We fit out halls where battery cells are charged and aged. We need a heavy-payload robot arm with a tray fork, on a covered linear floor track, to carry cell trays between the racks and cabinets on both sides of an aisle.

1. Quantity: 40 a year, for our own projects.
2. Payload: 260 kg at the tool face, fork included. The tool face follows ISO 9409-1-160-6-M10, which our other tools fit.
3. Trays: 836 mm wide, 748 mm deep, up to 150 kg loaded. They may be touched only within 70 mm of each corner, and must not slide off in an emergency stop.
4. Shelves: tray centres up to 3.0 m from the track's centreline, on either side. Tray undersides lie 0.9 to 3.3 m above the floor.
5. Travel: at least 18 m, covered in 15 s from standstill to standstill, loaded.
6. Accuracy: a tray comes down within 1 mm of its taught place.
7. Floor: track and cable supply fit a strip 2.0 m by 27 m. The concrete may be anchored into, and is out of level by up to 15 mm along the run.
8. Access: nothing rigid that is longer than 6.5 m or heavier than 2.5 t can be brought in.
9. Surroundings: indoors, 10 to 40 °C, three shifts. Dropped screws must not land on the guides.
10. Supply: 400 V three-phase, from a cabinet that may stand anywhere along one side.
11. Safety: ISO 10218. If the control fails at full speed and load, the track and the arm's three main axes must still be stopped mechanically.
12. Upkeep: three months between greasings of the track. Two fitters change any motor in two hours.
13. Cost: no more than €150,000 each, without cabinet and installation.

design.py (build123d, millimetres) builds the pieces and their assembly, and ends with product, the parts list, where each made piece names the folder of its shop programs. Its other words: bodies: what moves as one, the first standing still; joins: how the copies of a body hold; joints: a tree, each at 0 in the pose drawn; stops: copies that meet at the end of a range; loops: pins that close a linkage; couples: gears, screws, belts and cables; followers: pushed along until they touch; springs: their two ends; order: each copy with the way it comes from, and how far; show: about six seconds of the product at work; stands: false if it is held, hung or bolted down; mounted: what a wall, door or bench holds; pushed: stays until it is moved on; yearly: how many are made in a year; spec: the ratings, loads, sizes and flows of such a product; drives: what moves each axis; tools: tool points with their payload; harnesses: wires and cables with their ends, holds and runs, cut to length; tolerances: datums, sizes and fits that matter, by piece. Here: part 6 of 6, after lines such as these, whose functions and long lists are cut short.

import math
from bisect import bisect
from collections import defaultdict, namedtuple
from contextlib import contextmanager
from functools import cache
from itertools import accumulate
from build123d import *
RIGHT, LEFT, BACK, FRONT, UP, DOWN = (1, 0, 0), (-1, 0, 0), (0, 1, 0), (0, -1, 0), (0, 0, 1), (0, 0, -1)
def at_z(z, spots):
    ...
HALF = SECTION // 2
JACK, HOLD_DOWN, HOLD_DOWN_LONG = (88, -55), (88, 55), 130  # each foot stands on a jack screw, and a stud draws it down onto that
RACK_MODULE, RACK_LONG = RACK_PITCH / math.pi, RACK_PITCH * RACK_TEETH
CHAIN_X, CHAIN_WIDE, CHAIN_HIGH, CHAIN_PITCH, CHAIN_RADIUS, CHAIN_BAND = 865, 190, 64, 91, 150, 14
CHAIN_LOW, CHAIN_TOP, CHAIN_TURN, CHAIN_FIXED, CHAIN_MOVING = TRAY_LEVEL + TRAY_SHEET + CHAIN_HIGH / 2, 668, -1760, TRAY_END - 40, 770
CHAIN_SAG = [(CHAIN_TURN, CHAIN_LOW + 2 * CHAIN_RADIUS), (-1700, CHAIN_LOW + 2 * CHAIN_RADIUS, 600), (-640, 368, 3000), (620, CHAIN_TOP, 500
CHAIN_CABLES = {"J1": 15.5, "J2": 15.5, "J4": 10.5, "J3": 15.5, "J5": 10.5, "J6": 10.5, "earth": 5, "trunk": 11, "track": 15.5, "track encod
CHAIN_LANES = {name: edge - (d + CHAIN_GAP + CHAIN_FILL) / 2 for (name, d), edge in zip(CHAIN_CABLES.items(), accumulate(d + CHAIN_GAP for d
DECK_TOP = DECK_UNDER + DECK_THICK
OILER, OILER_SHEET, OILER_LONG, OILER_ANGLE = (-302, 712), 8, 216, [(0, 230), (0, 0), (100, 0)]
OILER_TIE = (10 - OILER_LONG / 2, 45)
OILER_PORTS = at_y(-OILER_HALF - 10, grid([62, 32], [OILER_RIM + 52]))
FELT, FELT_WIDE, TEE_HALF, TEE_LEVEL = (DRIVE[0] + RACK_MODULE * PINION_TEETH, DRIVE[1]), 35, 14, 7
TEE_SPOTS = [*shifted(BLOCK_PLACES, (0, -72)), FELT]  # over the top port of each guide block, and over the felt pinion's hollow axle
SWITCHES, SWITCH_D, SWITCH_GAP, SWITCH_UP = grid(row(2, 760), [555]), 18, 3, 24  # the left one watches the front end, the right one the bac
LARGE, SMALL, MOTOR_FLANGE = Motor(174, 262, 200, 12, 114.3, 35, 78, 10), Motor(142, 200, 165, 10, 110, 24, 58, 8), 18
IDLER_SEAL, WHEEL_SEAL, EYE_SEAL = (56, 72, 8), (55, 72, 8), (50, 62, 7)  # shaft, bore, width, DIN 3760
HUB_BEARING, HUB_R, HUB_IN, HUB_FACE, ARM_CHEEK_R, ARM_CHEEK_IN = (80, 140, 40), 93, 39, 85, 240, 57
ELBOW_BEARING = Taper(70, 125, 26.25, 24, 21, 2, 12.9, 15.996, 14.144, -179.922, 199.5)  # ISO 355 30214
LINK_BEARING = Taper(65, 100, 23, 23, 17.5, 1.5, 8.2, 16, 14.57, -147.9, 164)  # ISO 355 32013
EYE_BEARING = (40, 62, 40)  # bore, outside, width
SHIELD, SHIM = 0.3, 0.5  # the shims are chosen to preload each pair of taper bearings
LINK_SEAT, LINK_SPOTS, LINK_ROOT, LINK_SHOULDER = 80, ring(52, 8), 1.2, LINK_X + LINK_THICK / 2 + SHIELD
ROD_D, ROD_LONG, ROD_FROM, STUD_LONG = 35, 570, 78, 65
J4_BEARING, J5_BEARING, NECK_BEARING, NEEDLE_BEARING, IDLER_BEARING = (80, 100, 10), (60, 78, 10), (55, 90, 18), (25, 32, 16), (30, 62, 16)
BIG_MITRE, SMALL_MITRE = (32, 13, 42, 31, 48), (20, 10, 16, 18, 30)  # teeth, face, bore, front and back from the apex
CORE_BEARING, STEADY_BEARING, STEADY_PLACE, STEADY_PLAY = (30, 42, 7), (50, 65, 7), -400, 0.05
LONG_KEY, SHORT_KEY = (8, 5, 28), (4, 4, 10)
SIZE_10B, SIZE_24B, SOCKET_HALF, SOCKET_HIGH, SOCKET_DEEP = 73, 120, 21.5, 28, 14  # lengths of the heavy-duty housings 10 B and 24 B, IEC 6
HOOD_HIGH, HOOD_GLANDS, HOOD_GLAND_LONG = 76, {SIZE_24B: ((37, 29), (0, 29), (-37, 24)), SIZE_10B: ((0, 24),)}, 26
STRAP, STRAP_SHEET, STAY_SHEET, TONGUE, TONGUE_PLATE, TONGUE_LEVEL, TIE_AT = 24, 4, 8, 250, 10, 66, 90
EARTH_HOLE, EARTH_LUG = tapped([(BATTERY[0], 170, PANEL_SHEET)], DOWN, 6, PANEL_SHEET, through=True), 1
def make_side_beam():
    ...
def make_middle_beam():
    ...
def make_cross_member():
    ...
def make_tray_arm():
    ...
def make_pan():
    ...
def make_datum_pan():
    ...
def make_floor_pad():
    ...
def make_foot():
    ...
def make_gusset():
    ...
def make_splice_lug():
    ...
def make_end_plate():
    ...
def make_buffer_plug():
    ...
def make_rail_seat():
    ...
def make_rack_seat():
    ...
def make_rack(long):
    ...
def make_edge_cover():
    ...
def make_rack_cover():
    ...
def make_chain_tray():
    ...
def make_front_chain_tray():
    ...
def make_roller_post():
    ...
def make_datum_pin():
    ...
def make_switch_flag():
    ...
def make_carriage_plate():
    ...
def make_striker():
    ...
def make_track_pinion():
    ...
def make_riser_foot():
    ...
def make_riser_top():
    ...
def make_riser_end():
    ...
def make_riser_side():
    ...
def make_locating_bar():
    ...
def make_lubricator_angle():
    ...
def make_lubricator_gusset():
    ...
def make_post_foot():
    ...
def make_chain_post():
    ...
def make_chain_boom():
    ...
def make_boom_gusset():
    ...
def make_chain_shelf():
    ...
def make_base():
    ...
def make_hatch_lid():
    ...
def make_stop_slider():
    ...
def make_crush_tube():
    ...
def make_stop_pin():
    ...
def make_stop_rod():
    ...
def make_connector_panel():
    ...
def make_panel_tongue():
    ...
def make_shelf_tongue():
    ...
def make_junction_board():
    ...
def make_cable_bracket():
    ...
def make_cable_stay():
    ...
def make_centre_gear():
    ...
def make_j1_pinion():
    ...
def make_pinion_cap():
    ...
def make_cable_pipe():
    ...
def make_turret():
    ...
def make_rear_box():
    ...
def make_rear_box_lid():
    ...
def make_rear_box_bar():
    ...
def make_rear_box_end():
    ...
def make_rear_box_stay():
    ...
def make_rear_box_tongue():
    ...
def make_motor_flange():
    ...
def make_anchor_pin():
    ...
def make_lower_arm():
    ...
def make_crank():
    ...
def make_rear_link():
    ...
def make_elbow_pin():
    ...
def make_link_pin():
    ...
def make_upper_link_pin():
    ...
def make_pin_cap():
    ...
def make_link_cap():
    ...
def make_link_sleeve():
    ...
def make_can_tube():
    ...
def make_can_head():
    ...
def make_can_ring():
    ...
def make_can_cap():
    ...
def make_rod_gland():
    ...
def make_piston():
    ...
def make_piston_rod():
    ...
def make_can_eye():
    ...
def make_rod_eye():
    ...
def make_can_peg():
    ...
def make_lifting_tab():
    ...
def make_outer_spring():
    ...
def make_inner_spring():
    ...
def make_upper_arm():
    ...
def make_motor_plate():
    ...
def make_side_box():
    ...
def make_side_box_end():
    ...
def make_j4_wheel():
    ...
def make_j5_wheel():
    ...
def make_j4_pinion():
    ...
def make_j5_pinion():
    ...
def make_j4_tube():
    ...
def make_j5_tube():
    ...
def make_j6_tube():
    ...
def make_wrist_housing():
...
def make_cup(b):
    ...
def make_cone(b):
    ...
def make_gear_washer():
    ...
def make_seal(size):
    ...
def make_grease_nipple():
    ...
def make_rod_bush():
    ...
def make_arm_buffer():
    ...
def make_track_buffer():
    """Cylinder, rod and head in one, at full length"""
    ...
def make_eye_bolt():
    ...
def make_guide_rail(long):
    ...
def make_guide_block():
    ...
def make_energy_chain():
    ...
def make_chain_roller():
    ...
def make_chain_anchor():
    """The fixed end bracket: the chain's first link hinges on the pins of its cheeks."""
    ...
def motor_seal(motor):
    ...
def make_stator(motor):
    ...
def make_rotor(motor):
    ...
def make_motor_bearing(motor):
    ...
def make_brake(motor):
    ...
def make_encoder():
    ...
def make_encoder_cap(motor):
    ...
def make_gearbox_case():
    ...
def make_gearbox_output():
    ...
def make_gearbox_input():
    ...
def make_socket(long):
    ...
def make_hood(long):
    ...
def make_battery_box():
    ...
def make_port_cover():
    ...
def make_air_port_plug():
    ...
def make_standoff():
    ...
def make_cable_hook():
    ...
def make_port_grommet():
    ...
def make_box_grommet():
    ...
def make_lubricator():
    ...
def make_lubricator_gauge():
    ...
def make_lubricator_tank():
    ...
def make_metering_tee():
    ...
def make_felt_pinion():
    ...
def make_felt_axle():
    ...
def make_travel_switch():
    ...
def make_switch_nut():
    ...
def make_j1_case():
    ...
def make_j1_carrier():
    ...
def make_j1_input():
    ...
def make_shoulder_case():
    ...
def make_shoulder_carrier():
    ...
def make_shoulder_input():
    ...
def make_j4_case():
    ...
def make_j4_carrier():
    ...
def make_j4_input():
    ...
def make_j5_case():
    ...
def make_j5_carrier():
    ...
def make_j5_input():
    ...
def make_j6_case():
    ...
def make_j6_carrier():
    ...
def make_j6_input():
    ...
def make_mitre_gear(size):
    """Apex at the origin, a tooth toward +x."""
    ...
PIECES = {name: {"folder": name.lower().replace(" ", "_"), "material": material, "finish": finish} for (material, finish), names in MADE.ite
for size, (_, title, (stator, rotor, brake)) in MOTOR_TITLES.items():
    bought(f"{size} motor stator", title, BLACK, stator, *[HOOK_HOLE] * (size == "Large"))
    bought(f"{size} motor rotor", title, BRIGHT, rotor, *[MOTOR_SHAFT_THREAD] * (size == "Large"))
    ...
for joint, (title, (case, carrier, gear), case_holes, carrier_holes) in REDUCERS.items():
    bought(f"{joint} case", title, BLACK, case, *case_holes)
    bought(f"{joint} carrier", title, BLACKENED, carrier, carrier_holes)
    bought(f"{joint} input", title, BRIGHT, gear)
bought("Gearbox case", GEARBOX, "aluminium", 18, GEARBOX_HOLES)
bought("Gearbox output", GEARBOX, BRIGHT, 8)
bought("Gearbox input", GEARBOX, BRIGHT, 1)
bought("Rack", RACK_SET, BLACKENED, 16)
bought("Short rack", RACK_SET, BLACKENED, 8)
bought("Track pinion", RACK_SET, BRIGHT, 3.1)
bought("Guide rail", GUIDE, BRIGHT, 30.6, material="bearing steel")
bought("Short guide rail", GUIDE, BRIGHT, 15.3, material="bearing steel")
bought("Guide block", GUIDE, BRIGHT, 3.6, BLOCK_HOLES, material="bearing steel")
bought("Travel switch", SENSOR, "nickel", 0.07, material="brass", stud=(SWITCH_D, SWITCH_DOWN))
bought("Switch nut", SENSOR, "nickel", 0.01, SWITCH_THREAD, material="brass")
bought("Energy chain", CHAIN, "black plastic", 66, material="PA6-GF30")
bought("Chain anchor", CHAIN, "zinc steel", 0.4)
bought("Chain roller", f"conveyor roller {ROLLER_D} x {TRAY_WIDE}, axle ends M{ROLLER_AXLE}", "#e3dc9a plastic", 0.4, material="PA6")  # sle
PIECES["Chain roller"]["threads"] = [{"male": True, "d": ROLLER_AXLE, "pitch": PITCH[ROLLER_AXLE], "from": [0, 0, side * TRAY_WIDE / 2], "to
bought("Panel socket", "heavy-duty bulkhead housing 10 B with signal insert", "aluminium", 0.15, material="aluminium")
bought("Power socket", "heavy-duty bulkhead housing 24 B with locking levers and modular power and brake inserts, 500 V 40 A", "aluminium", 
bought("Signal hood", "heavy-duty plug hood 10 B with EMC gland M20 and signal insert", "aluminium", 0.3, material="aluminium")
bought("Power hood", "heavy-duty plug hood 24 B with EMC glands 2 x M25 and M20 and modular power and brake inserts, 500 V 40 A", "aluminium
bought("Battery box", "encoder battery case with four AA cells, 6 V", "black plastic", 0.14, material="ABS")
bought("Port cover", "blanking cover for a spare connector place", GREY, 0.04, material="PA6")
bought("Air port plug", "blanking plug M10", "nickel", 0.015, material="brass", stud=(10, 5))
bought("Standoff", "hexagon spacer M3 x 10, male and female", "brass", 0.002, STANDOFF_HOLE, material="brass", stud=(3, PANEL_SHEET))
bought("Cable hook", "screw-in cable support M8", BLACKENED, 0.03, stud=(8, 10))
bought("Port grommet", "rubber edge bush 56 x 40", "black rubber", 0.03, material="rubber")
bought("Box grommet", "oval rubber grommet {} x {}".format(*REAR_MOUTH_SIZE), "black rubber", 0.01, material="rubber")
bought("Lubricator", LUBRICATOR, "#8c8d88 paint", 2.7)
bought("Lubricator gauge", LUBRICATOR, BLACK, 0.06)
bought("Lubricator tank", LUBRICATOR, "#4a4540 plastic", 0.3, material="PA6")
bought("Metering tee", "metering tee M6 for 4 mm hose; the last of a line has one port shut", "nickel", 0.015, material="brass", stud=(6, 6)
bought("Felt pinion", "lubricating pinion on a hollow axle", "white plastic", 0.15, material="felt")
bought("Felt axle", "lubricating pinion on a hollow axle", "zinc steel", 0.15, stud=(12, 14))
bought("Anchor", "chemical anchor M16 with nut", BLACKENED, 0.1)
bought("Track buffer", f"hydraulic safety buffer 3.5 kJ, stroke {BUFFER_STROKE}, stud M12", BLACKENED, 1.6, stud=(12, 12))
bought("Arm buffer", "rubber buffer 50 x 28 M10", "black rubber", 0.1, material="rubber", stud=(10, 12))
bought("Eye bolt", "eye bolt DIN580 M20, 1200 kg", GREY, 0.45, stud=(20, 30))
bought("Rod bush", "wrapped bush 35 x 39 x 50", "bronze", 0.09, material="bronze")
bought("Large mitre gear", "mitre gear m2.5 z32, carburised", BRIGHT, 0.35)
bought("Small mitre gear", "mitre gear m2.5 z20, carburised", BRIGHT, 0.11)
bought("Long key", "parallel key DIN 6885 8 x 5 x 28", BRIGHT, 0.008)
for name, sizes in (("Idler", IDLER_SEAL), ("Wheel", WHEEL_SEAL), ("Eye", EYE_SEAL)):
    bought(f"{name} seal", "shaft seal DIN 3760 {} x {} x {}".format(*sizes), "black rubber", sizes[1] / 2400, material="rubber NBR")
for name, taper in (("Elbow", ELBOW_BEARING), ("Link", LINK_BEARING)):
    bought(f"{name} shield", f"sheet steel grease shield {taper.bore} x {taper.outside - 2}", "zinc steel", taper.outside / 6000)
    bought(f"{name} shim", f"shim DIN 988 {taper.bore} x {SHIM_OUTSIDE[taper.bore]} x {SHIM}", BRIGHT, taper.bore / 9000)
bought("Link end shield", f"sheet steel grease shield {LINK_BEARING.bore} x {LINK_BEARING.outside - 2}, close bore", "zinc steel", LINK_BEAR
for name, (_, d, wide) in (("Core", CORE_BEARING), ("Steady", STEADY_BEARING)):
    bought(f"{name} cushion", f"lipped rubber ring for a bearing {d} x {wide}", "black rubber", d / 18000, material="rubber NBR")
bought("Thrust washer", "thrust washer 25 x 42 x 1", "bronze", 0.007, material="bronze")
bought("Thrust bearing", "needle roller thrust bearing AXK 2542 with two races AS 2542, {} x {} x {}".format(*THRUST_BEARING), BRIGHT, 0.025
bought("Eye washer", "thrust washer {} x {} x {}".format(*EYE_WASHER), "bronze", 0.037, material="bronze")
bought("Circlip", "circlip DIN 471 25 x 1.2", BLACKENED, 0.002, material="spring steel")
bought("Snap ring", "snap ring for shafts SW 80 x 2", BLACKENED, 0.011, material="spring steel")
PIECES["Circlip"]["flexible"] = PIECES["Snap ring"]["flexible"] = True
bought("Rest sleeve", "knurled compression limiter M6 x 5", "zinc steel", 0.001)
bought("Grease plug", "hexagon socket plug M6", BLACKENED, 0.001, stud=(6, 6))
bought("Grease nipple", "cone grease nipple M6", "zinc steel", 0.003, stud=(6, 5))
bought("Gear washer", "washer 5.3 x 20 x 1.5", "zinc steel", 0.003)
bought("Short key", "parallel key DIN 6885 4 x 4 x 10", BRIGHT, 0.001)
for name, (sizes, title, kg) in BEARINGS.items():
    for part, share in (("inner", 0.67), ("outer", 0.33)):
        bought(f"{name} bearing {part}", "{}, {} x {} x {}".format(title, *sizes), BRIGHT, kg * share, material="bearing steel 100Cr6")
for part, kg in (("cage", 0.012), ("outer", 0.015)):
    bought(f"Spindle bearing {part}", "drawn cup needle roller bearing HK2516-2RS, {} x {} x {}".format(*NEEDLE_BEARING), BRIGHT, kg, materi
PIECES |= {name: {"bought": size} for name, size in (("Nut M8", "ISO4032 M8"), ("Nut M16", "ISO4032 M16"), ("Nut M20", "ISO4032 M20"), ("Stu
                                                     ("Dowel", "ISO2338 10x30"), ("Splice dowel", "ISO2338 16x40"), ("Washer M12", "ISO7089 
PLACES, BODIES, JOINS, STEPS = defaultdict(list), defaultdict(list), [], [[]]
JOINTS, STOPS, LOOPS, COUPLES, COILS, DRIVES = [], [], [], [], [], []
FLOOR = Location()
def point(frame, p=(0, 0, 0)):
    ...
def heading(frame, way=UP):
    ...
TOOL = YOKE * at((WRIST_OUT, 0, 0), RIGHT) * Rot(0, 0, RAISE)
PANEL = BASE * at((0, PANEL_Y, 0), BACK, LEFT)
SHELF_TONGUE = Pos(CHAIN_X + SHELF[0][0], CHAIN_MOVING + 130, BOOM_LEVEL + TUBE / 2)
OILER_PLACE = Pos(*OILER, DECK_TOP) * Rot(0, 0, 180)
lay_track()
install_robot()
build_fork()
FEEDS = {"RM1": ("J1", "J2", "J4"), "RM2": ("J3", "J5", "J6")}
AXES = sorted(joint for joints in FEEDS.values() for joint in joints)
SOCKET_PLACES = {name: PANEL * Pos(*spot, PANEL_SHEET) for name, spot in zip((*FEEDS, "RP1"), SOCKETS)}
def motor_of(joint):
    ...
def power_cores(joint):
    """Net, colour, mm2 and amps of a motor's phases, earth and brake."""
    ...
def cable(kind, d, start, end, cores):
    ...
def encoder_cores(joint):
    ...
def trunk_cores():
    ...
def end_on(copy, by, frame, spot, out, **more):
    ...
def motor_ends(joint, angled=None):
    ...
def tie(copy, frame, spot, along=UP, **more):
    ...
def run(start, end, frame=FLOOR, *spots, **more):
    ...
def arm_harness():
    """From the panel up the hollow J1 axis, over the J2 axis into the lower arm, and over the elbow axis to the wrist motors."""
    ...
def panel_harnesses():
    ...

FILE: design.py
def carriage_harness():
    """The tails of the chain's cables, tied to the boom; each motor cable enters its hood through a gland of its own."""
    tails = {"RM1 fork": [(290, 905, 830)], "RM2 fork": [(250, 925, 850)], "panel hood RP1": [(110, 880, 800), (26, 720, 930)], "earth": [(60, 880, 820), (-42, 640, 1060), (-42, 500, 1110)],
             "track power": [(370, 760, 720)], "track encoder": [(340, 750, 770)], "switch 1": [(250, 860, 640), (-60, 800, 560), (-140, 600, 520), (-280, 545, 520)], "switch 2": [(400, 760, 650)]}
    mouth = SOCKET_HIGH + HOOD_HIGH + HOOD_GLAND_LONG
    ends = {"panel hood RP1": end_on("Panel socket-1", "heavy-duty 24", SOCKET_PLACES["RP1"], (0, 0, mouth), UP, drawn="Signal hood-1", amps=10, mm2=2.5, keyed="code pins"),
            "earth": end_on("Button screw M6x10-1", "ring M6", PANEL, EARTH_HOLE.spots[0], BACK, row=heading(PANEL))} | motor_ends("track")
    ends |= {f"{name} lane": end_on("Energy chain-1", "lead", FLOOR, (CHAIN_X + x, CHAIN_SAG[-1][0], CHAIN_TOP), BACK) for name, x in CHAIN_LANES.items()}
    runs = [run(f"{name} lane", "shelf", FLOOR, (CHAIN_X - 90 + x, 915 + x / 4, CHAIN_TOP + (5 if CHAIN_CABLES[name] < 10 else -5))) for name, x in CHAIN_LANES.items()]  # the thin ones lie on top
    runs += [run("boom", name, FLOOR, *spots) | ({"cover": "ties"} if name.split()[0] in FEEDS else {}) for name, spots in tails.items()]
    tail = lambda size, name, *more: cable(f"{size} screened robot cable", CHAIN_CABLES[name], f"{name} lane", *more)
    cables = [tail("6x4" if motor_of(joint) is LARGE else "6x1.5", joint, f"panel hood {name} {joint}", power_cores(joint)) for name, joints in FEEDS.items() for joint in joints]
    cables += [tail("8x2x0.5", "trunk", "panel hood RP1", trunk_cores()), tail("6x4", "track", "track power", power_cores("track")), tail("3x2x0.5", "track encoder", "track encoder", encoder_cores("track"))]
    for k, spot in enumerate(SWITCHES, 1):
        name = f"switch {k}"
        ends[name] = end_on(f"Travel switch-{k}", "M12 4", FLOOR, (*spot, DECK_TOP + SWITCH_UP), UP, keyed="by length and label")
        cables.append(tail("4x0.25", name, name, [("+24V_SAFE", "brown", 0.1), (f"OT{k}_A", "white", 0.1), ("0V", "blue", 0.1), (f"OT{k}_B", "black", 0.1)]))
    holds = {name: tie("Shelf tongue-1", SHELF_TONGUE, (x - TONGUE, 0, TONGUE_PLATE + BOOM_BUNDLE / 2), LEFT) for name, x in (("shelf", 60), ("boom", 20))}
    for k, (name, joints) in enumerate(FEEDS.items(), 1):
        holds[f"{name} fork"] = {"at": point(SOCKET_PLACES[name], (0, 0, mouth + 160)), "along": BACK}
        for joint, (y, _) in zip(joints, HOOD_GLANDS[SIZE_24B]):
            ends[f"panel hood {name} {joint}"] = end_on(f"Power socket-{k}", "heavy-duty 6", SOCKET_PLACES[name], (0, y, mouth), UP, drawn=f"Power hood-{k}", amps=40, mm2=6, keyed="code pins")
            runs.append(run(f"{name} fork", f"panel hood {name} {joint}"))
    return {"name": "Carriage", "ends": ends, "holds": holds, "runs": [*runs, run("shelf", "boom")], "cables": cables,
            "wires": [["PE", "earth lane.1", "earth.1", "6 mm2 green-yellow PTFE flex 600 V", 0]]}


def grease_lines():
    """From the lubricator down each side of the carriage, from one metering tee to the next."""
    port = lambda k, way: end_on(f"Metering tee-{k}", "fitting", Pos(*TEE_SPOTS[k - 1], DECK_TOP), (0, way[1] * TEE_HALF, TEE_LEVEL), way)
    pump, low = lambda k: end_on("Lubricator-1", "fitting", OILER_PLACE, OILER_PORTS[k], FRONT), DECK_TOP + TEE_LEVEL
    hoses = [(pump(0), port(3, BACK), [(-335, 815, low + 6), (-385, 805, low + 4), (-440, 775, low - 3), (-470, 715, low - 2)]),
             (pump(1), port(7, FRONT), [(-275, 805, low), (-235, 765, low), (-150, 545, low), (150, 530, low)]), (port(7, BACK), port(6, BACK), at_z(low, [(250, 700), (420, 700)]))]
    hoses += [(port(k, FRONT), port(k - 1, BACK), []) for k in (2, 3, 5, 6)]
    lines = [{"name": f"Grease line {k}", "after": "Metering tee-1", "ends": {f"feed {k}": start, f"tee {k}": end},
              "runs": [run("angle" if k <= len(OILER_PORTS) else f"feed {k}", f"tee {k}", FLOOR, *spots)],
              "cables": [{"kind": "PU hose 4x2.5", "d": 4, "from": f"feed {k}", "to": f"tee {k}"}]} for k, (start, end, spots) in enumerate(hoses, 1)]
    for k, (line, (x, y, z), side) in enumerate(zip(lines, OILER_PORTS, (OILER_SHEET + 2, -2)), 1):  # the two feeds are tied to either face of the angle
        line["holds"] = {"angle": tie("Lubricator angle-1", OILER_PLACE, (side, OILER_TIE[0] - 7, OILER_TIE[1]), DOWN)}
        line["runs"].insert(0, run(f"feed {k}", "angle", OILER_PLACE, (x - 10, y - 45, z - 35), (side, y - 38, z - 100)))
    return lines


J1_BUNDLE, ARM_BUNDLE, MOTOR_BUNDLE, BOOM_BUNDLE, ARM_COVER = 24, 31, 12, 48, "grey conduit 23"
CUT_LENGTHS = {
    "RM1 to base": 285, "RM2 to base": 250, "X8 to cells": 70, "X1 to base": 245, "X2 to base": 245, "X3 to base": 245,
    "X4 to base": 265, "X5 to base": 265, "X6 to base": 265, "base to turret": 575, "turret to stay": 325, "turret to J2 hook": 840, "turret to J3 hook": 835,
    "turret to box in": 680, "box in to box out": 815, "box out to J1 power": 355, "box out to J1 encoder": 420,
    "J2 hook to J2 power": 145, "J2 hook to J2 encoder": 285, "J3 hook to J3 power": 145,
    "J3 hook to J3 encoder": 285, "stay to foot": 645, "foot to head": 560, "head to elbow": 760, "elbow to J4 power": 825, "elbow to J4 encoder": 935,
    "elbow to J5 power": 380, "elbow to J5 encoder": 580, "elbow to J6 power": 470, "elbow to J6 encoder": 595, "J1 lane to shelf": 305, "J2 lane to shelf": 325,
    "J4 lane to shelf": 345, "J3 lane to shelf": 365, "J5 lane to shelf": 380, "J6 lane to shelf": 400, "earth lane to shelf": 414, "trunk lane to shelf": 425,
    "track lane to shelf": 450, "track encoder lane to shelf": 455, "switch 1 lane to shelf": 473, "switch 2 lane to shelf": 483, "shelf to boom": 40,
    "boom to track power": 410, "boom to track encoder": 485, "boom to switch 1": 1150,
    "boom to switch 2": 520, "feed 1 to angle": 230, "feed 2 to angle": 225, "angle to tee 1": 300, "angle to tee 2": 835, "feed 3 to tee 3": 320,
    "feed 4 to tee 4": 566, "feed 5 to tee 5": 566, "feed 6 to tee 6": 566, "feed 7 to tee 7": 566,
    "X7 to RP1": 240, "boom to panel hood RP1": 865, "boom to RM1 fork": 590, "boom to RM2 fork": 655, "boom to earth": 1175,
    "RM1 fork to panel hood RM1 J1": 166, "RM1 fork to panel hood RM1 J2": 160, "RM1 fork to panel hood RM1 J4": 175,
    "RM2 fork to panel hood RM2 J3": 166, "RM2 fork to panel hood RM2 J5": 165, "RM2 fork to panel hood RM2 J6": 175,
}

if __name__ == "__main__":
    assembly = Compound(children=[
        *[place * make_floor_pad() for place in PLACES["Floor pad"]],  # Floor pad
        *[place * make_anchor() for place in PLACES["Anchor"]],  # Anchor
        *[place * make_stud(HOLD_DOWN_LONG) for place in PLACES["Hold-down stud"]],  # Hold-down stud
        *[place * make_cross_member() for place in PLACES["Cross member"]],  # Cross member
        *[place * make_datum_pin() for place in PLACES["Datum pin"]],  # Datum pin
        *[place * make_middle_beam() for place in PLACES["Middle beam"]],  # Middle beam
        *[place * make_rack_seat() for place in PLACES["Rack seat"]],  # Rack seat
        *[place * make_side_beam() for place in PLACES["Side beam"]],  # Side beam
        *[place * make_rail_seat() for place in PLACES["Rail seat"]],  # Rail seat
        *[place * make_foot() for place in PLACES["Foot"]],  # Foot
        *[place * make_gusset() for place in PLACES["Gusset"]],  # Gusset
        *[place * make_splice_lug() for place in PLACES["Splice lug"]],  # Splice lug
        *[place * make_tray_arm() for place in PLACES["Tray arm"]],  # Tray arm
        *[place * make_pan() for place in PLACES["Pan"]],  # Pan
        *[place * make_datum_pan() for place in PLACES["Datum pan"]],  # Datum pan
        *[place * make_screw(6, 10) for place in PLACES["Screw M6x10"]],  # Screw M6x10
        *[place * make_screw(20, 90) for place in PLACES["Screw M20x90"]],  # Screw M20x90
        *[place * make_nut(20) for place in PLACES["Nut M20"]],  # Nut M20
        *[place * make_roller_post() for place in PLACES["Roller post"]],  # Roller post
        *[place * make_chain_roller() for place in PLACES["Chain roller"]],  # Chain roller
        *[place * make_nut(8) for place in PLACES["Nut M8"]],  # Nut M8
        *[place * make_screw(8, 20) for place in PLACES["Screw M8x20"]],  # Screw M8x20
        *[place * make_bolt(16, 55) for place in PLACES["Bolt M16x55"]],  # Bolt M16x55
        *[place * make_nut(16) for place in PLACES["Nut M16"]],  # Nut M16
        *[place * make_dowel(16, 40) for place in PLACES["Splice dowel"]],  # Splice dowel
        *[place * make_switch_flag() for place in PLACES["Switch flag"]],  # Switch flag
        *[place * make_guide_rail(HALF) for place in PLACES["Guide rail"]],  # Guide rail
        *[place * make_guide_rail(HALF // 2) for place in PLACES["Short guide rail"]],  # Short guide rail
        *[place * make_screw(12, 40) for place in PLACES["Screw M12x40"]],  # Screw M12x40
        *[place * make_rack(RACK_LONG) for place in PLACES["Rack"]],  # Rack
        *[place * make_rack(RACK_LONG // 2) for place in PLACES["Short rack"]],  # Short rack
        *[place * make_screw(10, 45) for place in PLACES["Screw M10x45"]],  # Screw M10x45
        *[place * make_chain_tray() for place in PLACES["Chain tray"]],  # Chain tray
        *[place * make_front_chain_tray() for place in PLACES["Front chain tray"]],  # Front chain tray
        *[place * make_button_screw(6, 12) for place in PLACES["Button screw M6x12"]],  # Button screw M6x12
        *[place * make_guide_block() for place in PLACES["Guide block"]],  # Guide block
        *[place * make_carriage_plate() for place in PLACES["Carriage plate"]],  # Carriage plate
        *[place * make_travel_switch() for place in PLACES["Travel switch"]],  # Travel switch
        *[place * make_switch_nut() for place in PLACES["Switch nut"]],  # Switch nut
        *[place * make_striker() for place in PLACES["Striker"]],  # Striker
        *[place * make_screw(10, 40) for place in PLACES["Screw M10x40"]],  # Screw M10x40
        *[place * make_felt_axle() for place in PLACES["Felt axle"]],  # Felt axle
        *[place * make_felt_pinion() for place in PLACES["Felt pinion"]],  # Felt pinion
        *[place * make_lubricator_angle() for place in PLACES["Lubricator angle"]],  # Lubricator angle
        *[place * make_lubricator_gusset() for place in PLACES["Lubricator gusset"]],  # Lubricator gusset
        *[place * make_lubricator() for place in PLACES["Lubricator"]],  # Lubricator
        *[place * make_lubricator_tank() for place in PLACES["Lubricator tank"]],  # Lubricator tank
        *[place * make_lubricator_gauge() for place in PLACES["Lubricator gauge"]],  # Lubricator gauge
        *[place * make_metering_tee() for place in PLACES["Metering tee"]],  # Metering tee
        *[place * make_gearbox_case() for place in PLACES["Gearbox case"]],  # Gearbox case
        *[place * make_gearbox_output() for place in PLACES["Gearbox output"]],  # Gearbox output
        *[place * make_gearbox_input() for place in PLACES["Gearbox input"]],  # Gearbox input
        *[place * make_track_pinion() for place in PLACES["Track pinion"]],  # Track pinion
        *[place * make_screw(16, 50) for place in PLACES["Screw M16x50"]],  # Screw M16x50
        *[place * make_stator(LARGE) for place in PLACES["Large motor stator"]],  # Large motor stator
        *[place * make_rotor(LARGE) for place in PLACES["Large motor rotor"]],  # Large motor rotor
        *[place * make_motor_bearing(LARGE) for place in PLACES["Large motor bearing"]],  # Large motor bearing
        *[place * make_seal(motor_seal(LARGE)) for place in PLACES["Large motor seal"]],  # Large motor seal
        *[place * make_brake(LARGE) for place in PLACES["Large motor brake"]],  # Large motor brake
        *[place * make_encoder() for place in PLACES["Large motor encoder"]],  # Large motor encoder
        *[place * make_encoder_cap(LARGE) for place in PLACES["Large motor cap"]],  # Large motor cap
        *[place * make_screw(12, 35) for place in PLACES["Screw M12x35"]],  # Screw M12x35
        *[place * make_riser_foot() for place in PLACES["Riser foot"]],  # Riser foot
        *[place * make_riser_side() for place in PLACES["Riser side"]],  # Riser side
        *[place * make_riser_end() for place in PLACES["Riser end"]],  # Riser end
        *[place * make_riser_top() for place in PLACES["Riser top"]],  # Riser top
        *[place * make_post_foot() for place in PLACES["Post foot"]],  # Post foot
        *[place * make_chain_post() for place in PLACES["Chain post"]],  # Chain post
        *[place * make_chain_boom() for place in PLACES["Chain boom"]],  # Chain boom
        *[place * make_chain_shelf() for place in PLACES["Chain shelf"]],  # Chain shelf
        *[place * make_shelf_tongue() for place in PLACES["Shelf tongue"]],  # Shelf tongue
        *[place * make_boom_gusset() for place in PLACES["Boom gusset"]],  # Boom gusset
        *[place * make_screw(10, 25) for place in PLACES["Screw M10x25"]],  # Screw M10x25
        *[place * make_energy_chain() for place in PLACES["Energy chain"]],  # Energy chain
        *[place * make_chain_anchor() for place in PLACES["Chain anchor"]],  # Chain anchor
        *[place * make_screw(6, 12) for place in PLACES["Screw M6x12"]],  # Screw M6x12
        *[place * make_rack_cover() for place in PLACES["Rack cover"]],  # Rack cover
        *[place * make_edge_cover() for place in PLACES["Edge cover"]],  # Edge cover
        *[place * make_end_plate() for place in PLACES["End plate"]],  # End plate
        *[place * make_buffer_plug() for place in PLACES["Buffer plug"]],  # Buffer plug
        *[place * make_track_buffer() for place in PLACES["Track buffer"]],  # Track buffer
        *[place * make_bolt(16, 45) for place in PLACES["Bolt M16x45"]],  # Bolt M16x45
        *[place * make_locating_bar() for place in PLACES["Locating bar"]],  # Locating bar
        *[place * make_base() for place in PLACES["Base"]],  # Base
        *[place * make_eye_bolt() for place in PLACES["Eye bolt"]],  # Eye bolt
        *[place * make_stop_slider() for place in PLACES["Stop slider"]],  # Stop slider
        *[place * make_crush_tube() for place in PLACES["Crush tube"]],  # Crush tube
        *[place * make_stop_rod() for place in PLACES["Stop rod"]],  # Stop rod
        *[place * make_j1_case() for place in PLACES["J1 case"]],  # J1 case
        *[place * make_j1_carrier() for place in PLACES["J1 carrier"]],  # J1 carrier
        *[place * make_j1_input() for place in PLACES["J1 input"]],  # J1 input
        *[place * make_screw(16, 110) for place in PLACES["Screw M16x110"]],  # Screw M16x110
        *[place * make_centre_gear() for place in PLACES["Centre gear"]],  # Centre gear
        *[place * make_o_ring(99) for place in PLACES["O-ring 99"]],  # O-ring 99
        *[place * make_o_ring(405) for place in PLACES["O-ring 405"]],  # O-ring 405
        *[place * make_turret() for place in PLACES["Turret"]],  # Turret
        *[place * make_stop_pin() for place in PLACES["Stop pin"]],  # Stop pin
        *[place * make_cable_pipe() for place in PLACES["Cable pipe"]],  # Cable pipe
        *[place * make_screw(16, 90) for place in PLACES["Screw M16x90"]],  # Screw M16x90
        *[place * make_grease_nipple() for place in PLACES["Grease nipple"]],  # Grease nipple
        *[place * make_grease_plug() for place in PLACES["Grease plug"]],  # Grease plug
        *[place * make_cable_bracket() for place in PLACES["Cable bracket"]],  # Cable bracket
        *[place * make_cable_stay() for place in PLACES["Cable stay"]],  # Cable stay
        *[place * make_screw(6, 14) for place in PLACES["Screw M6x14"]],  # Screw M6x14
        *[place * make_port_grommet() for place in PLACES["Port grommet"]],  # Port grommet
        *[place * make_arm_buffer() for place in PLACES["Arm buffer"]],  # Arm buffer
        *[place * make_o_ring(108) for place in PLACES["O-ring 108"]],  # O-ring 108
        *[place * make_j1_pinion() for place in PLACES["J1 pinion"]],  # J1 pinion
        *[place * make_pinion_cap() for place in PLACES["Pinion cap"]],  # Pinion cap
        *[place * make_countersunk_screw(8, 20) for place in PLACES["Countersunk screw M8x20"]],  # Countersunk screw M8x20
        *[place * make_screw(16, 60) for place in PLACES["Screw M16x60"]],  # Screw M16x60
        *[place * make_rear_box() for place in PLACES["Rear box"]],  # Rear box
        *[place * make_rear_box_bar() for place in PLACES["Rear box bar"]],  # Rear box bar
        *[place * make_rear_box_tongue() for place in PLACES["Rear box tongue"]],  # Rear box tongue
        *[place * make_rear_box_stay() for place in PLACES["Rear box stay"]],  # Rear box stay
        *[place * make_box_grommet() for place in PLACES["Box grommet"]],  # Box grommet
        *[place * make_rear_box_lid() for place in PLACES["Rear box lid"]],  # Rear box lid
        *[place * make_rear_box_end() for place in PLACES["Rear box end"]],  # Rear box end
        *[place * make_screw(8, 30) for place in PLACES["Screw M8x30"]],  # Screw M8x30
        *[place * make_lower_arm() for place in PLACES["Lower arm"]],  # Lower arm
        *[place * make_ring(HUB_BEARING, outer=False) for place in PLACES["Hub bearing inner"]],  # Hub bearing inner
        *[place * make_ring(HUB_BEARING, outer=True) for place in PLACES["Hub bearing outer"]],  # Hub bearing outer
        *[place * make_rear_link() for place in PLACES["Rear link"]],  # Rear link
        *[place * make_cone(LINK_BEARING) for place in PLACES["Link bearing inner"]],  # Link bearing inner
        *[place * make_cup(LINK_BEARING) for place in PLACES["Link bearing outer"]],  # Link bearing outer
        *[place * make_shield(LINK_BEARING) for place in PLACES["Link end shield"]],  # Link end shield
        *[place * make_shim(LINK_BEARING) for place in PLACES["Link shim"]],  # Link shim
        *[place * make_shield(LINK_BEARING, LINK_ROOT - SHIELD) for place in PLACES["Link shield"]],  # Link shield
        *[place * make_crank() for place in PLACES["Crank"]],  # Crank
        *[place * make_link_pin() for place in PLACES["Link pin"]],  # Link pin
        *[place * make_screw(10, 35) for place in PLACES["Screw M10x35"]],  # Screw M10x35
        *[place * make_link_cap() for place in PLACES["Link cap"]],  # Link cap
        *[place * make_screw(12, 30) for place in PLACES["Screw M12x30"]],  # Screw M12x30
        *[place * make_shoulder_case() for place in PLACES["Shoulder case"]],  # Shoulder case
        *[place * make_shoulder_carrier() for place in PLACES["Shoulder carrier"]],  # Shoulder carrier
        *[place * make_screw(12, 45) for place in PLACES["Screw M12x45"]],  # Screw M12x45
        *[place * make_o_ring(245) for place in PLACES["O-ring 245"]],  # O-ring 245
        *[place * make_motor_flange() for place in PLACES["Motor flange"]],  # Motor flange
        *[place * make_anchor_pin() for place in PLACES["Anchor pin"]],  # Anchor pin
        *[place * make_screw(16, 40) for place in PLACES["Screw M16x40"]],  # Screw M16x40
        *[place * make_screw(16, 70) for place in PLACES["Screw M16x70"]],  # Screw M16x70
        *[place * make_shoulder_input() for place in PLACES["Shoulder input"]],  # Shoulder input
        *[place * make_screw(8, 160) for place in PLACES["Screw M8x160"]],  # Screw M8x160
        *[place * make_upper_arm() for place in PLACES["Upper arm"]],  # Upper arm
        *[place * make_cone(ELBOW_BEARING) for place in PLACES["Elbow bearing inner"]],  # Elbow bearing inner
        *[place * make_cup(ELBOW_BEARING) for place in PLACES["Elbow bearing outer"]],  # Elbow bearing outer
        *[place * make_shield(ELBOW_BEARING) for place in PLACES["Elbow shield"]],  # Elbow shield
        *[place * make_shim(ELBOW_BEARING) for place in PLACES["Elbow shim"]],  # Elbow shim
        *[place * make_elbow_pin() for place in PLACES["Elbow pin"]],  # Elbow pin
        *[place * make_screw(10, 30) for place in PLACES["Screw M10x30"]],  # Screw M10x30
        *[place * make_upper_link_pin() for place in PLACES["Upper link pin"]],  # Upper link pin
        *[place * make_link_sleeve() for place in PLACES["Link sleeve"]],  # Link sleeve
        *[place * make_side_box() for place in PLACES["Side box"]],  # Side box
        *[place * make_side_box_end() for place in PLACES["Side box end"]],  # Side box end
        *[place * make_j4_case() for place in PLACES["J4 case"]],  # J4 case
        *[place * make_j4_carrier() for place in PLACES["J4 carrier"]],  # J4 carrier
        *[place * make_j4_input() for place in PLACES["J4 input"]],  # J4 input
        *[place * make_screw(10, 80) for place in PLACES["Screw M10x80"]],  # Screw M10x80
        *[place * make_wrist_housing() for place in PLACES["Wrist housing"]],  # Wrist housing
        *[place * make_seal(IDLER_SEAL) for place in PLACES["Idler seal"]],  # Idler seal
        *[place * make_quill() for place in PLACES["Quill"]],  # Quill
        *[place * make_ring(NECK_BEARING, outer=False) for place in PLACES["Neck bearing inner"]],  # Neck bearing inner
        *[place * make_ring(NECK_BEARING, outer=True) for place in PLACES["Neck bearing outer"]],  # Neck bearing outer
        *[place * make_neck_spacer() for place in PLACES["Neck spacer"]],  # Neck spacer
        *[place * make_ring(NEEDLE_BEARING, outer=True) for place in PLACES["Spindle bearing outer"]],  # Spindle bearing outer
        *[place * make_spindle_bearing_cage() for place in PLACES["Spindle bearing cage"]],  # Spindle bearing cage
        *[place * make_key(SHORT_KEY) for place in PLACES["Short key"]],  # Short key
        *[place * make_key(LONG_KEY) for place in PLACES["Long key"]],  # Long key
        *[place * make_mitre_gear(BIG_MITRE) for place in PLACES["Large mitre gear"]],  # Large mitre gear
        *[place * make_thrust_bearing() for place in PLACES["Thrust bearing"]],  # Thrust bearing
        *[place * make_thrust_washer() for place in PLACES["Thrust washer"]],  # Thrust washer
        *[place * make_spindle() for place in PLACES["Spindle"]],  # Spindle
        *[place * make_circlip() for place in PLACES["Circlip"]],  # Circlip
        *[place * make_mitre_gear(SMALL_MITRE) for place in PLACES["Small mitre gear"]],  # Small mitre gear
        *[place * make_gear_washer() for place in PLACES["Gear washer"]],  # Gear washer
        *[place * make_screw(5, 8) for place in PLACES["Screw M5x8"]],  # Screw M5x8
        *[place * make_washer() for place in PLACES["Washer M12"]],  # Washer M12
        *[place * make_screw(12, 50) for place in PLACES["Screw M12x50"]],  # Screw M12x50
        *[place * make_yoke() for place in PLACES["Yoke"]],  # Yoke
        *[place * make_j5_case() for place in PLACES["J5 case"]],  # J5 case
        *[place * make_j5_carrier() for place in PLACES["J5 carrier"]],  # J5 carrier
        *[place * make_j5_input() for place in PLACES["J5 input"]],  # J5 input
        *[place * make_o_ring(85) for place in PLACES["O-ring 85"]],  # O-ring 85
        *[place * make_screw(10, 50) for place in PLACES["Screw M10x50"]],  # Screw M10x50
        *[place * make_o_ring(205) for place in PLACES["O-ring 205"]],  # O-ring 205
        *[place * make_j5_cover() for place in PLACES["J5 cover"]],  # J5 cover
        *[place * make_screw(6, 20) for place in PLACES["Screw M6x20"]],  # Screw M6x20
        *[place * make_idler_shaft() for place in PLACES["Idler shaft"]],  # Idler shaft
        *[place * make_ring(IDLER_BEARING, outer=False) for place in PLACES["Idler bearing inner"]],  # Idler bearing inner
        *[place * make_ring(IDLER_BEARING, outer=True) for place in PLACES["Idler bearing outer"]],  # Idler bearing outer
        *[place * make_button_screw(5, 10) for place in PLACES["Button screw M5x10"]],  # Button screw M5x10
        *[place * make_idler_wheel() for place in PLACES["Idler wheel"]],  # Idler wheel
        *[place * make_idler_pinion() for place in PLACES["Idler pinion"]],  # Idler pinion
        *[place * make_oval_cover() for place in PLACES["Oval cover"]],  # Oval cover
        *[place * make_j6_case() for place in PLACES["J6 case"]],  # J6 case
        *[place * make_j6_carrier() for place in PLACES["J6 carrier"]],  # J6 carrier
        *[place * make_j6_input() for place in PLACES["J6 input"]],  # J6 input
        *[place * make_o_ring(165) for place in PLACES["O-ring 165"]],  # O-ring 165
        *[place * make_screw(10, 60) for place in PLACES["Screw M10x60"]],  # Screw M10x60
        *[place * make_tool_flange() for place in PLACES["Tool flange"]],  # Tool flange
        *[place * make_j6_tube() for place in PLACES["J6 tube"]],  # J6 tube
        *[place * make_ring(CORE_BEARING, outer=False) for place in PLACES["Core bearing inner"]],  # Core bearing inner
        *[place * make_ring(CORE_BEARING, outer=True) for place in PLACES["Core bearing outer"]],  # Core bearing outer
        *[place * make_cushion(CORE_BEARING) for place in PLACES["Core cushion"]],  # Core cushion
        *[place * make_j5_tube() for place in PLACES["J5 tube"]],  # J5 tube
        *[place * make_ring(STEADY_BEARING, outer=False) for place in PLACES["Steady bearing inner"]],  # Steady bearing inner
        *[place * make_ring(STEADY_BEARING, outer=True) for place in PLACES["Steady bearing outer"]],  # Steady bearing outer
        *[place * make_cushion(STEADY_BEARING) for place in PLACES["Steady cushion"]],  # Steady cushion
        *[place * make_j4_tube() for place in PLACES["J4 tube"]],  # J4 tube
        *[place * make_j4_wheel() for place in PLACES["J4 wheel"]],  # J4 wheel
        *[place * make_ring(J4_BEARING, outer=False) for place in PLACES["J4 wheel bearing inner"]],  # J4 wheel bearing inner
        *[place * make_ring(J4_BEARING, outer=True) for place in PLACES["J4 wheel bearing outer"]],  # J4 wheel bearing outer
        *[place * make_snap_ring() for place in PLACES["Snap ring"]],  # Snap ring
        *[place * make_seal(WHEEL_SEAL) for place in PLACES["Wheel seal"]],  # Wheel seal
        *[place * make_j5_wheel() for place in PLACES["J5 wheel"]],  # J5 wheel
        *[place * make_ring(J5_BEARING, outer=False) for place in PLACES["J5 wheel bearing inner"]],  # J5 wheel bearing inner
        *[place * make_ring(J5_BEARING, outer=True) for place in PLACES["J5 wheel bearing outer"]],  # J5 wheel bearing outer
        *[place * make_dowel(10, 30) for place in PLACES["Dowel"]],  # Dowel
        *[place * make_motor_plate() for place in PLACES["Motor plate"]],  # Motor plate
        *[place * make_screw(8, 35) for place in PLACES["Screw M8x35"]],  # Screw M8x35
        *[place * make_o_ring(104) for place in PLACES["O-ring 104"]],  # O-ring 104
        *[place * make_stator(SMALL) for place in PLACES["Small motor stator"]],  # Small motor stator
        *[place * make_rotor(SMALL) for place in PLACES["Small motor rotor"]],  # Small motor rotor
        *[place * make_motor_bearing(SMALL) for place in PLACES["Small motor bearing"]],  # Small motor bearing
        *[place * make_seal(motor_seal(SMALL)) for place in PLACES["Small motor seal"]],  # Small motor seal
        *[place * make_brake(SMALL) for place in PLACES["Small motor brake"]],  # Small motor brake
        *[place * make_encoder() for place in PLACES["Small motor encoder"]],  # Small motor encoder
        *[place * make_encoder_cap(SMALL) for place in PLACES["Small motor cap"]],  # Small motor cap
        *[place * make_j4_pinion() for place in PLACES["J4 pinion"]],  # J4 pinion
        *[place * make_j5_pinion() for place in PLACES["J5 pinion"]],  # J5 pinion
        *[place * make_eye_washer() for place in PLACES["Eye washer"]],  # Eye washer
        *[place * make_can_tube() for place in PLACES["Can tube"]],  # Can tube
        *[place * make_can_head() for place in PLACES["Can head"]],  # Can head
        *[place * make_can_ring() for place in PLACES["Can ring"]],  # Can ring
        *[place * make_can_eye() for place in PLACES["Can eye"]],  # Can eye
        *[place * make_lifting_tab() for place in PLACES["Lifting tab"]],  # Lifting tab
        *[place * make_can_peg() for place in PLACES["Can peg"]],  # Can peg

        *[place * make_ring(EYE_BEARING, outer=False) for place in PLACES["Eye bearing inner"]],  # Eye bearing inner
        *[place * make_ring(EYE_BEARING, outer=True) for place in PLACES["Eye bearing outer"]],  # Eye bearing outer
        *[place * make_seal(EYE_SEAL) for place in PLACES["Eye seal"]],  # Eye seal
        *[place * make_can_cap() for place in PLACES["Can cap"]],  # Can cap
        *[place * make_rod_bush() for place in PLACES["Rod bush"]],  # Rod bush
        *[place * make_rod_gland() for place in PLACES["Rod gland"]],  # Rod gland
        *[place * make_screw(6, 16) for place in PLACES["Screw M6x16"]],  # Screw M6x16
        *[place * make_outer_spring() for place in PLACES["Outer spring"]],  # Outer spring
        *[place * make_inner_spring() for place in PLACES["Inner spring"]],  # Inner spring
        *[place * make_piston_rod() for place in PLACES["Piston rod"]],  # Piston rod
        *[place * make_piston() for place in PLACES["Piston"]],  # Piston
        *[place * make_screw(20, 60) for place in PLACES["Screw M20x60"]],  # Screw M20x60
        *[place * make_stud(STUD_LONG) for place in PLACES["Stud"]],  # Stud
        *[place * make_rod_eye() for place in PLACES["Rod eye"]],  # Rod eye
        *[place * make_pin_cap() for place in PLACES["Pin cap"]],  # Pin cap
        *[place * make_cable_hook() for place in PLACES["Cable hook"]],  # Cable hook
        *[place * make_connector_panel() for place in PLACES["Connector panel"]],  # Connector panel
        *[place * make_hatch_lid() for place in PLACES["Hatch lid"]],  # Hatch lid
        *[place * make_panel_tongue() for place in PLACES["Panel tongue"]],  # Panel tongue
        *[place * make_button_screw(6, 10) for place in PLACES["Button screw M6x10"]],  # Button screw M6x10
        *[place * make_socket(SIZE_24B) for place in PLACES["Power socket"]],  # Power socket
        *[place * make_screw(4, 8) for place in PLACES["Screw M4x8"]],  # Screw M4x8
        *[place * make_socket(SIZE_10B) for place in PLACES["Panel socket"]],  # Panel socket
        *[place * make_battery_box() for place in PLACES["Battery box"]],  # Battery box
        *[place * make_port_cover() for place in PLACES["Port cover"]],  # Port cover
        *[place * make_air_port_plug() for place in PLACES["Air port plug"]],  # Air port plug
        *[place * make_standoff() for place in PLACES["Standoff"]],  # Standoff
        *[place * make_junction_board() for place in PLACES["Junction board"]],  # Junction board
        *[place * make_screw(3, 6) for place in PLACES["Screw M3x6"]],  # Screw M3x6
        *[place * make_screw(20, 70) for place in PLACES["Screw M20x70"]],  # Screw M20x70
        *[place * make_hood(SIZE_24B) for place in PLACES["Power hood"]],  # Power hood
        *[place * make_hood(SIZE_10B) for place in PLACES["Signal hood"]],  # Signal hood
        *[place * make_fork_adapter() for place in PLACES["Fork adapter"]],  # Fork adapter
        *[place * make_fork_frame() for place in PLACES["Fork frame"]],  # Fork frame
        *[place * make_tine() for place in PLACES["Tine"]],  # Tine
        *[place * make_fork_stile() for place in PLACES["Fork stile"]],  # Fork stile
        *[place * make_brace() for place in PLACES["Brace"]],  # Brace
        *[place * make_mirrored_tray_rest() for place in PLACES["Mirrored tray rest"]],  # Mirrored tray rest
        *[place * make_rest_sleeve() for place in PLACES["Rest sleeve"]],  # Rest sleeve
        *[place * make_tray_rest() for place in PLACES["Tray rest"]],  # Tray rest
        *[place * make_screw(8, 45) for place in PLACES["Screw M8x45"]],  # Screw M8x45
    ])

product = {
    "name": "Heavy-payload arm on a linear track",
    "yearly": 40,
    "pieces": PIECES,
    "bodies": dict(BODIES),
    "joins": JOINS,  # the wrist's gears are shrunk on warm, and the link pins go in cold, not pressed, so that no force goes through the bearings
    "tolerances": {"together": [["Upper arm", "Motor plate"]]},
    "joints": JOINTS,
    "stops": STOPS,
    "followers": [{"joint": "J1 stop", "between": ["Stop slider-1", "Stop pin-1"], "pushed": True}],
    "loops": LOOPS,
    "couples": COUPLES,
    "springs": COILS,
    "drives": DRIVES,
    "tools": [{"on": "Tool flange-1", "at": point(TOOL), "payload_kg": 260}],
    "harnesses": [arm_harness(), *panel_harnesses(), carriage_harness(), *grease_lines()],
    "order": STEPS[0],
    "show": [{"move": dict(zip(("track", *AXES), pose)), "seconds": seconds} for *pose, seconds in (
        (0, -14, 0, -3, 0, -5, 3, 0.6), (500, -14, 0, 14, 0, -5, -14, 0.8), (1600, -50, 0, 14, 0, -95, -14, 1.2), (2600, -86, 4, 14, 90, -95, -104, 1.2),
        (2600, -86, 46, 45, 90, -64, -104, 1), (2600, -86, 10, 52, 90, -57, -104, 0.8), (1300, -20, 0, 14, 0, -135, -14, 1.5), (0, 0, 0, 0, 0, 0, 0, 1.8))],
    "stands": False,  # anchored to the floor, inside a fence with interlocked doors that is left out
    "mounted": [copy for copy in BODIES["bed"] if copy.startswith(("Floor pad", "Anchor"))],
    "spec": {"grams": 9_400_000, "volts": 400},  # the arm's 1800 kg, and estimates for fork (25), carriage and riser (900) and bed (285 a metre)
}
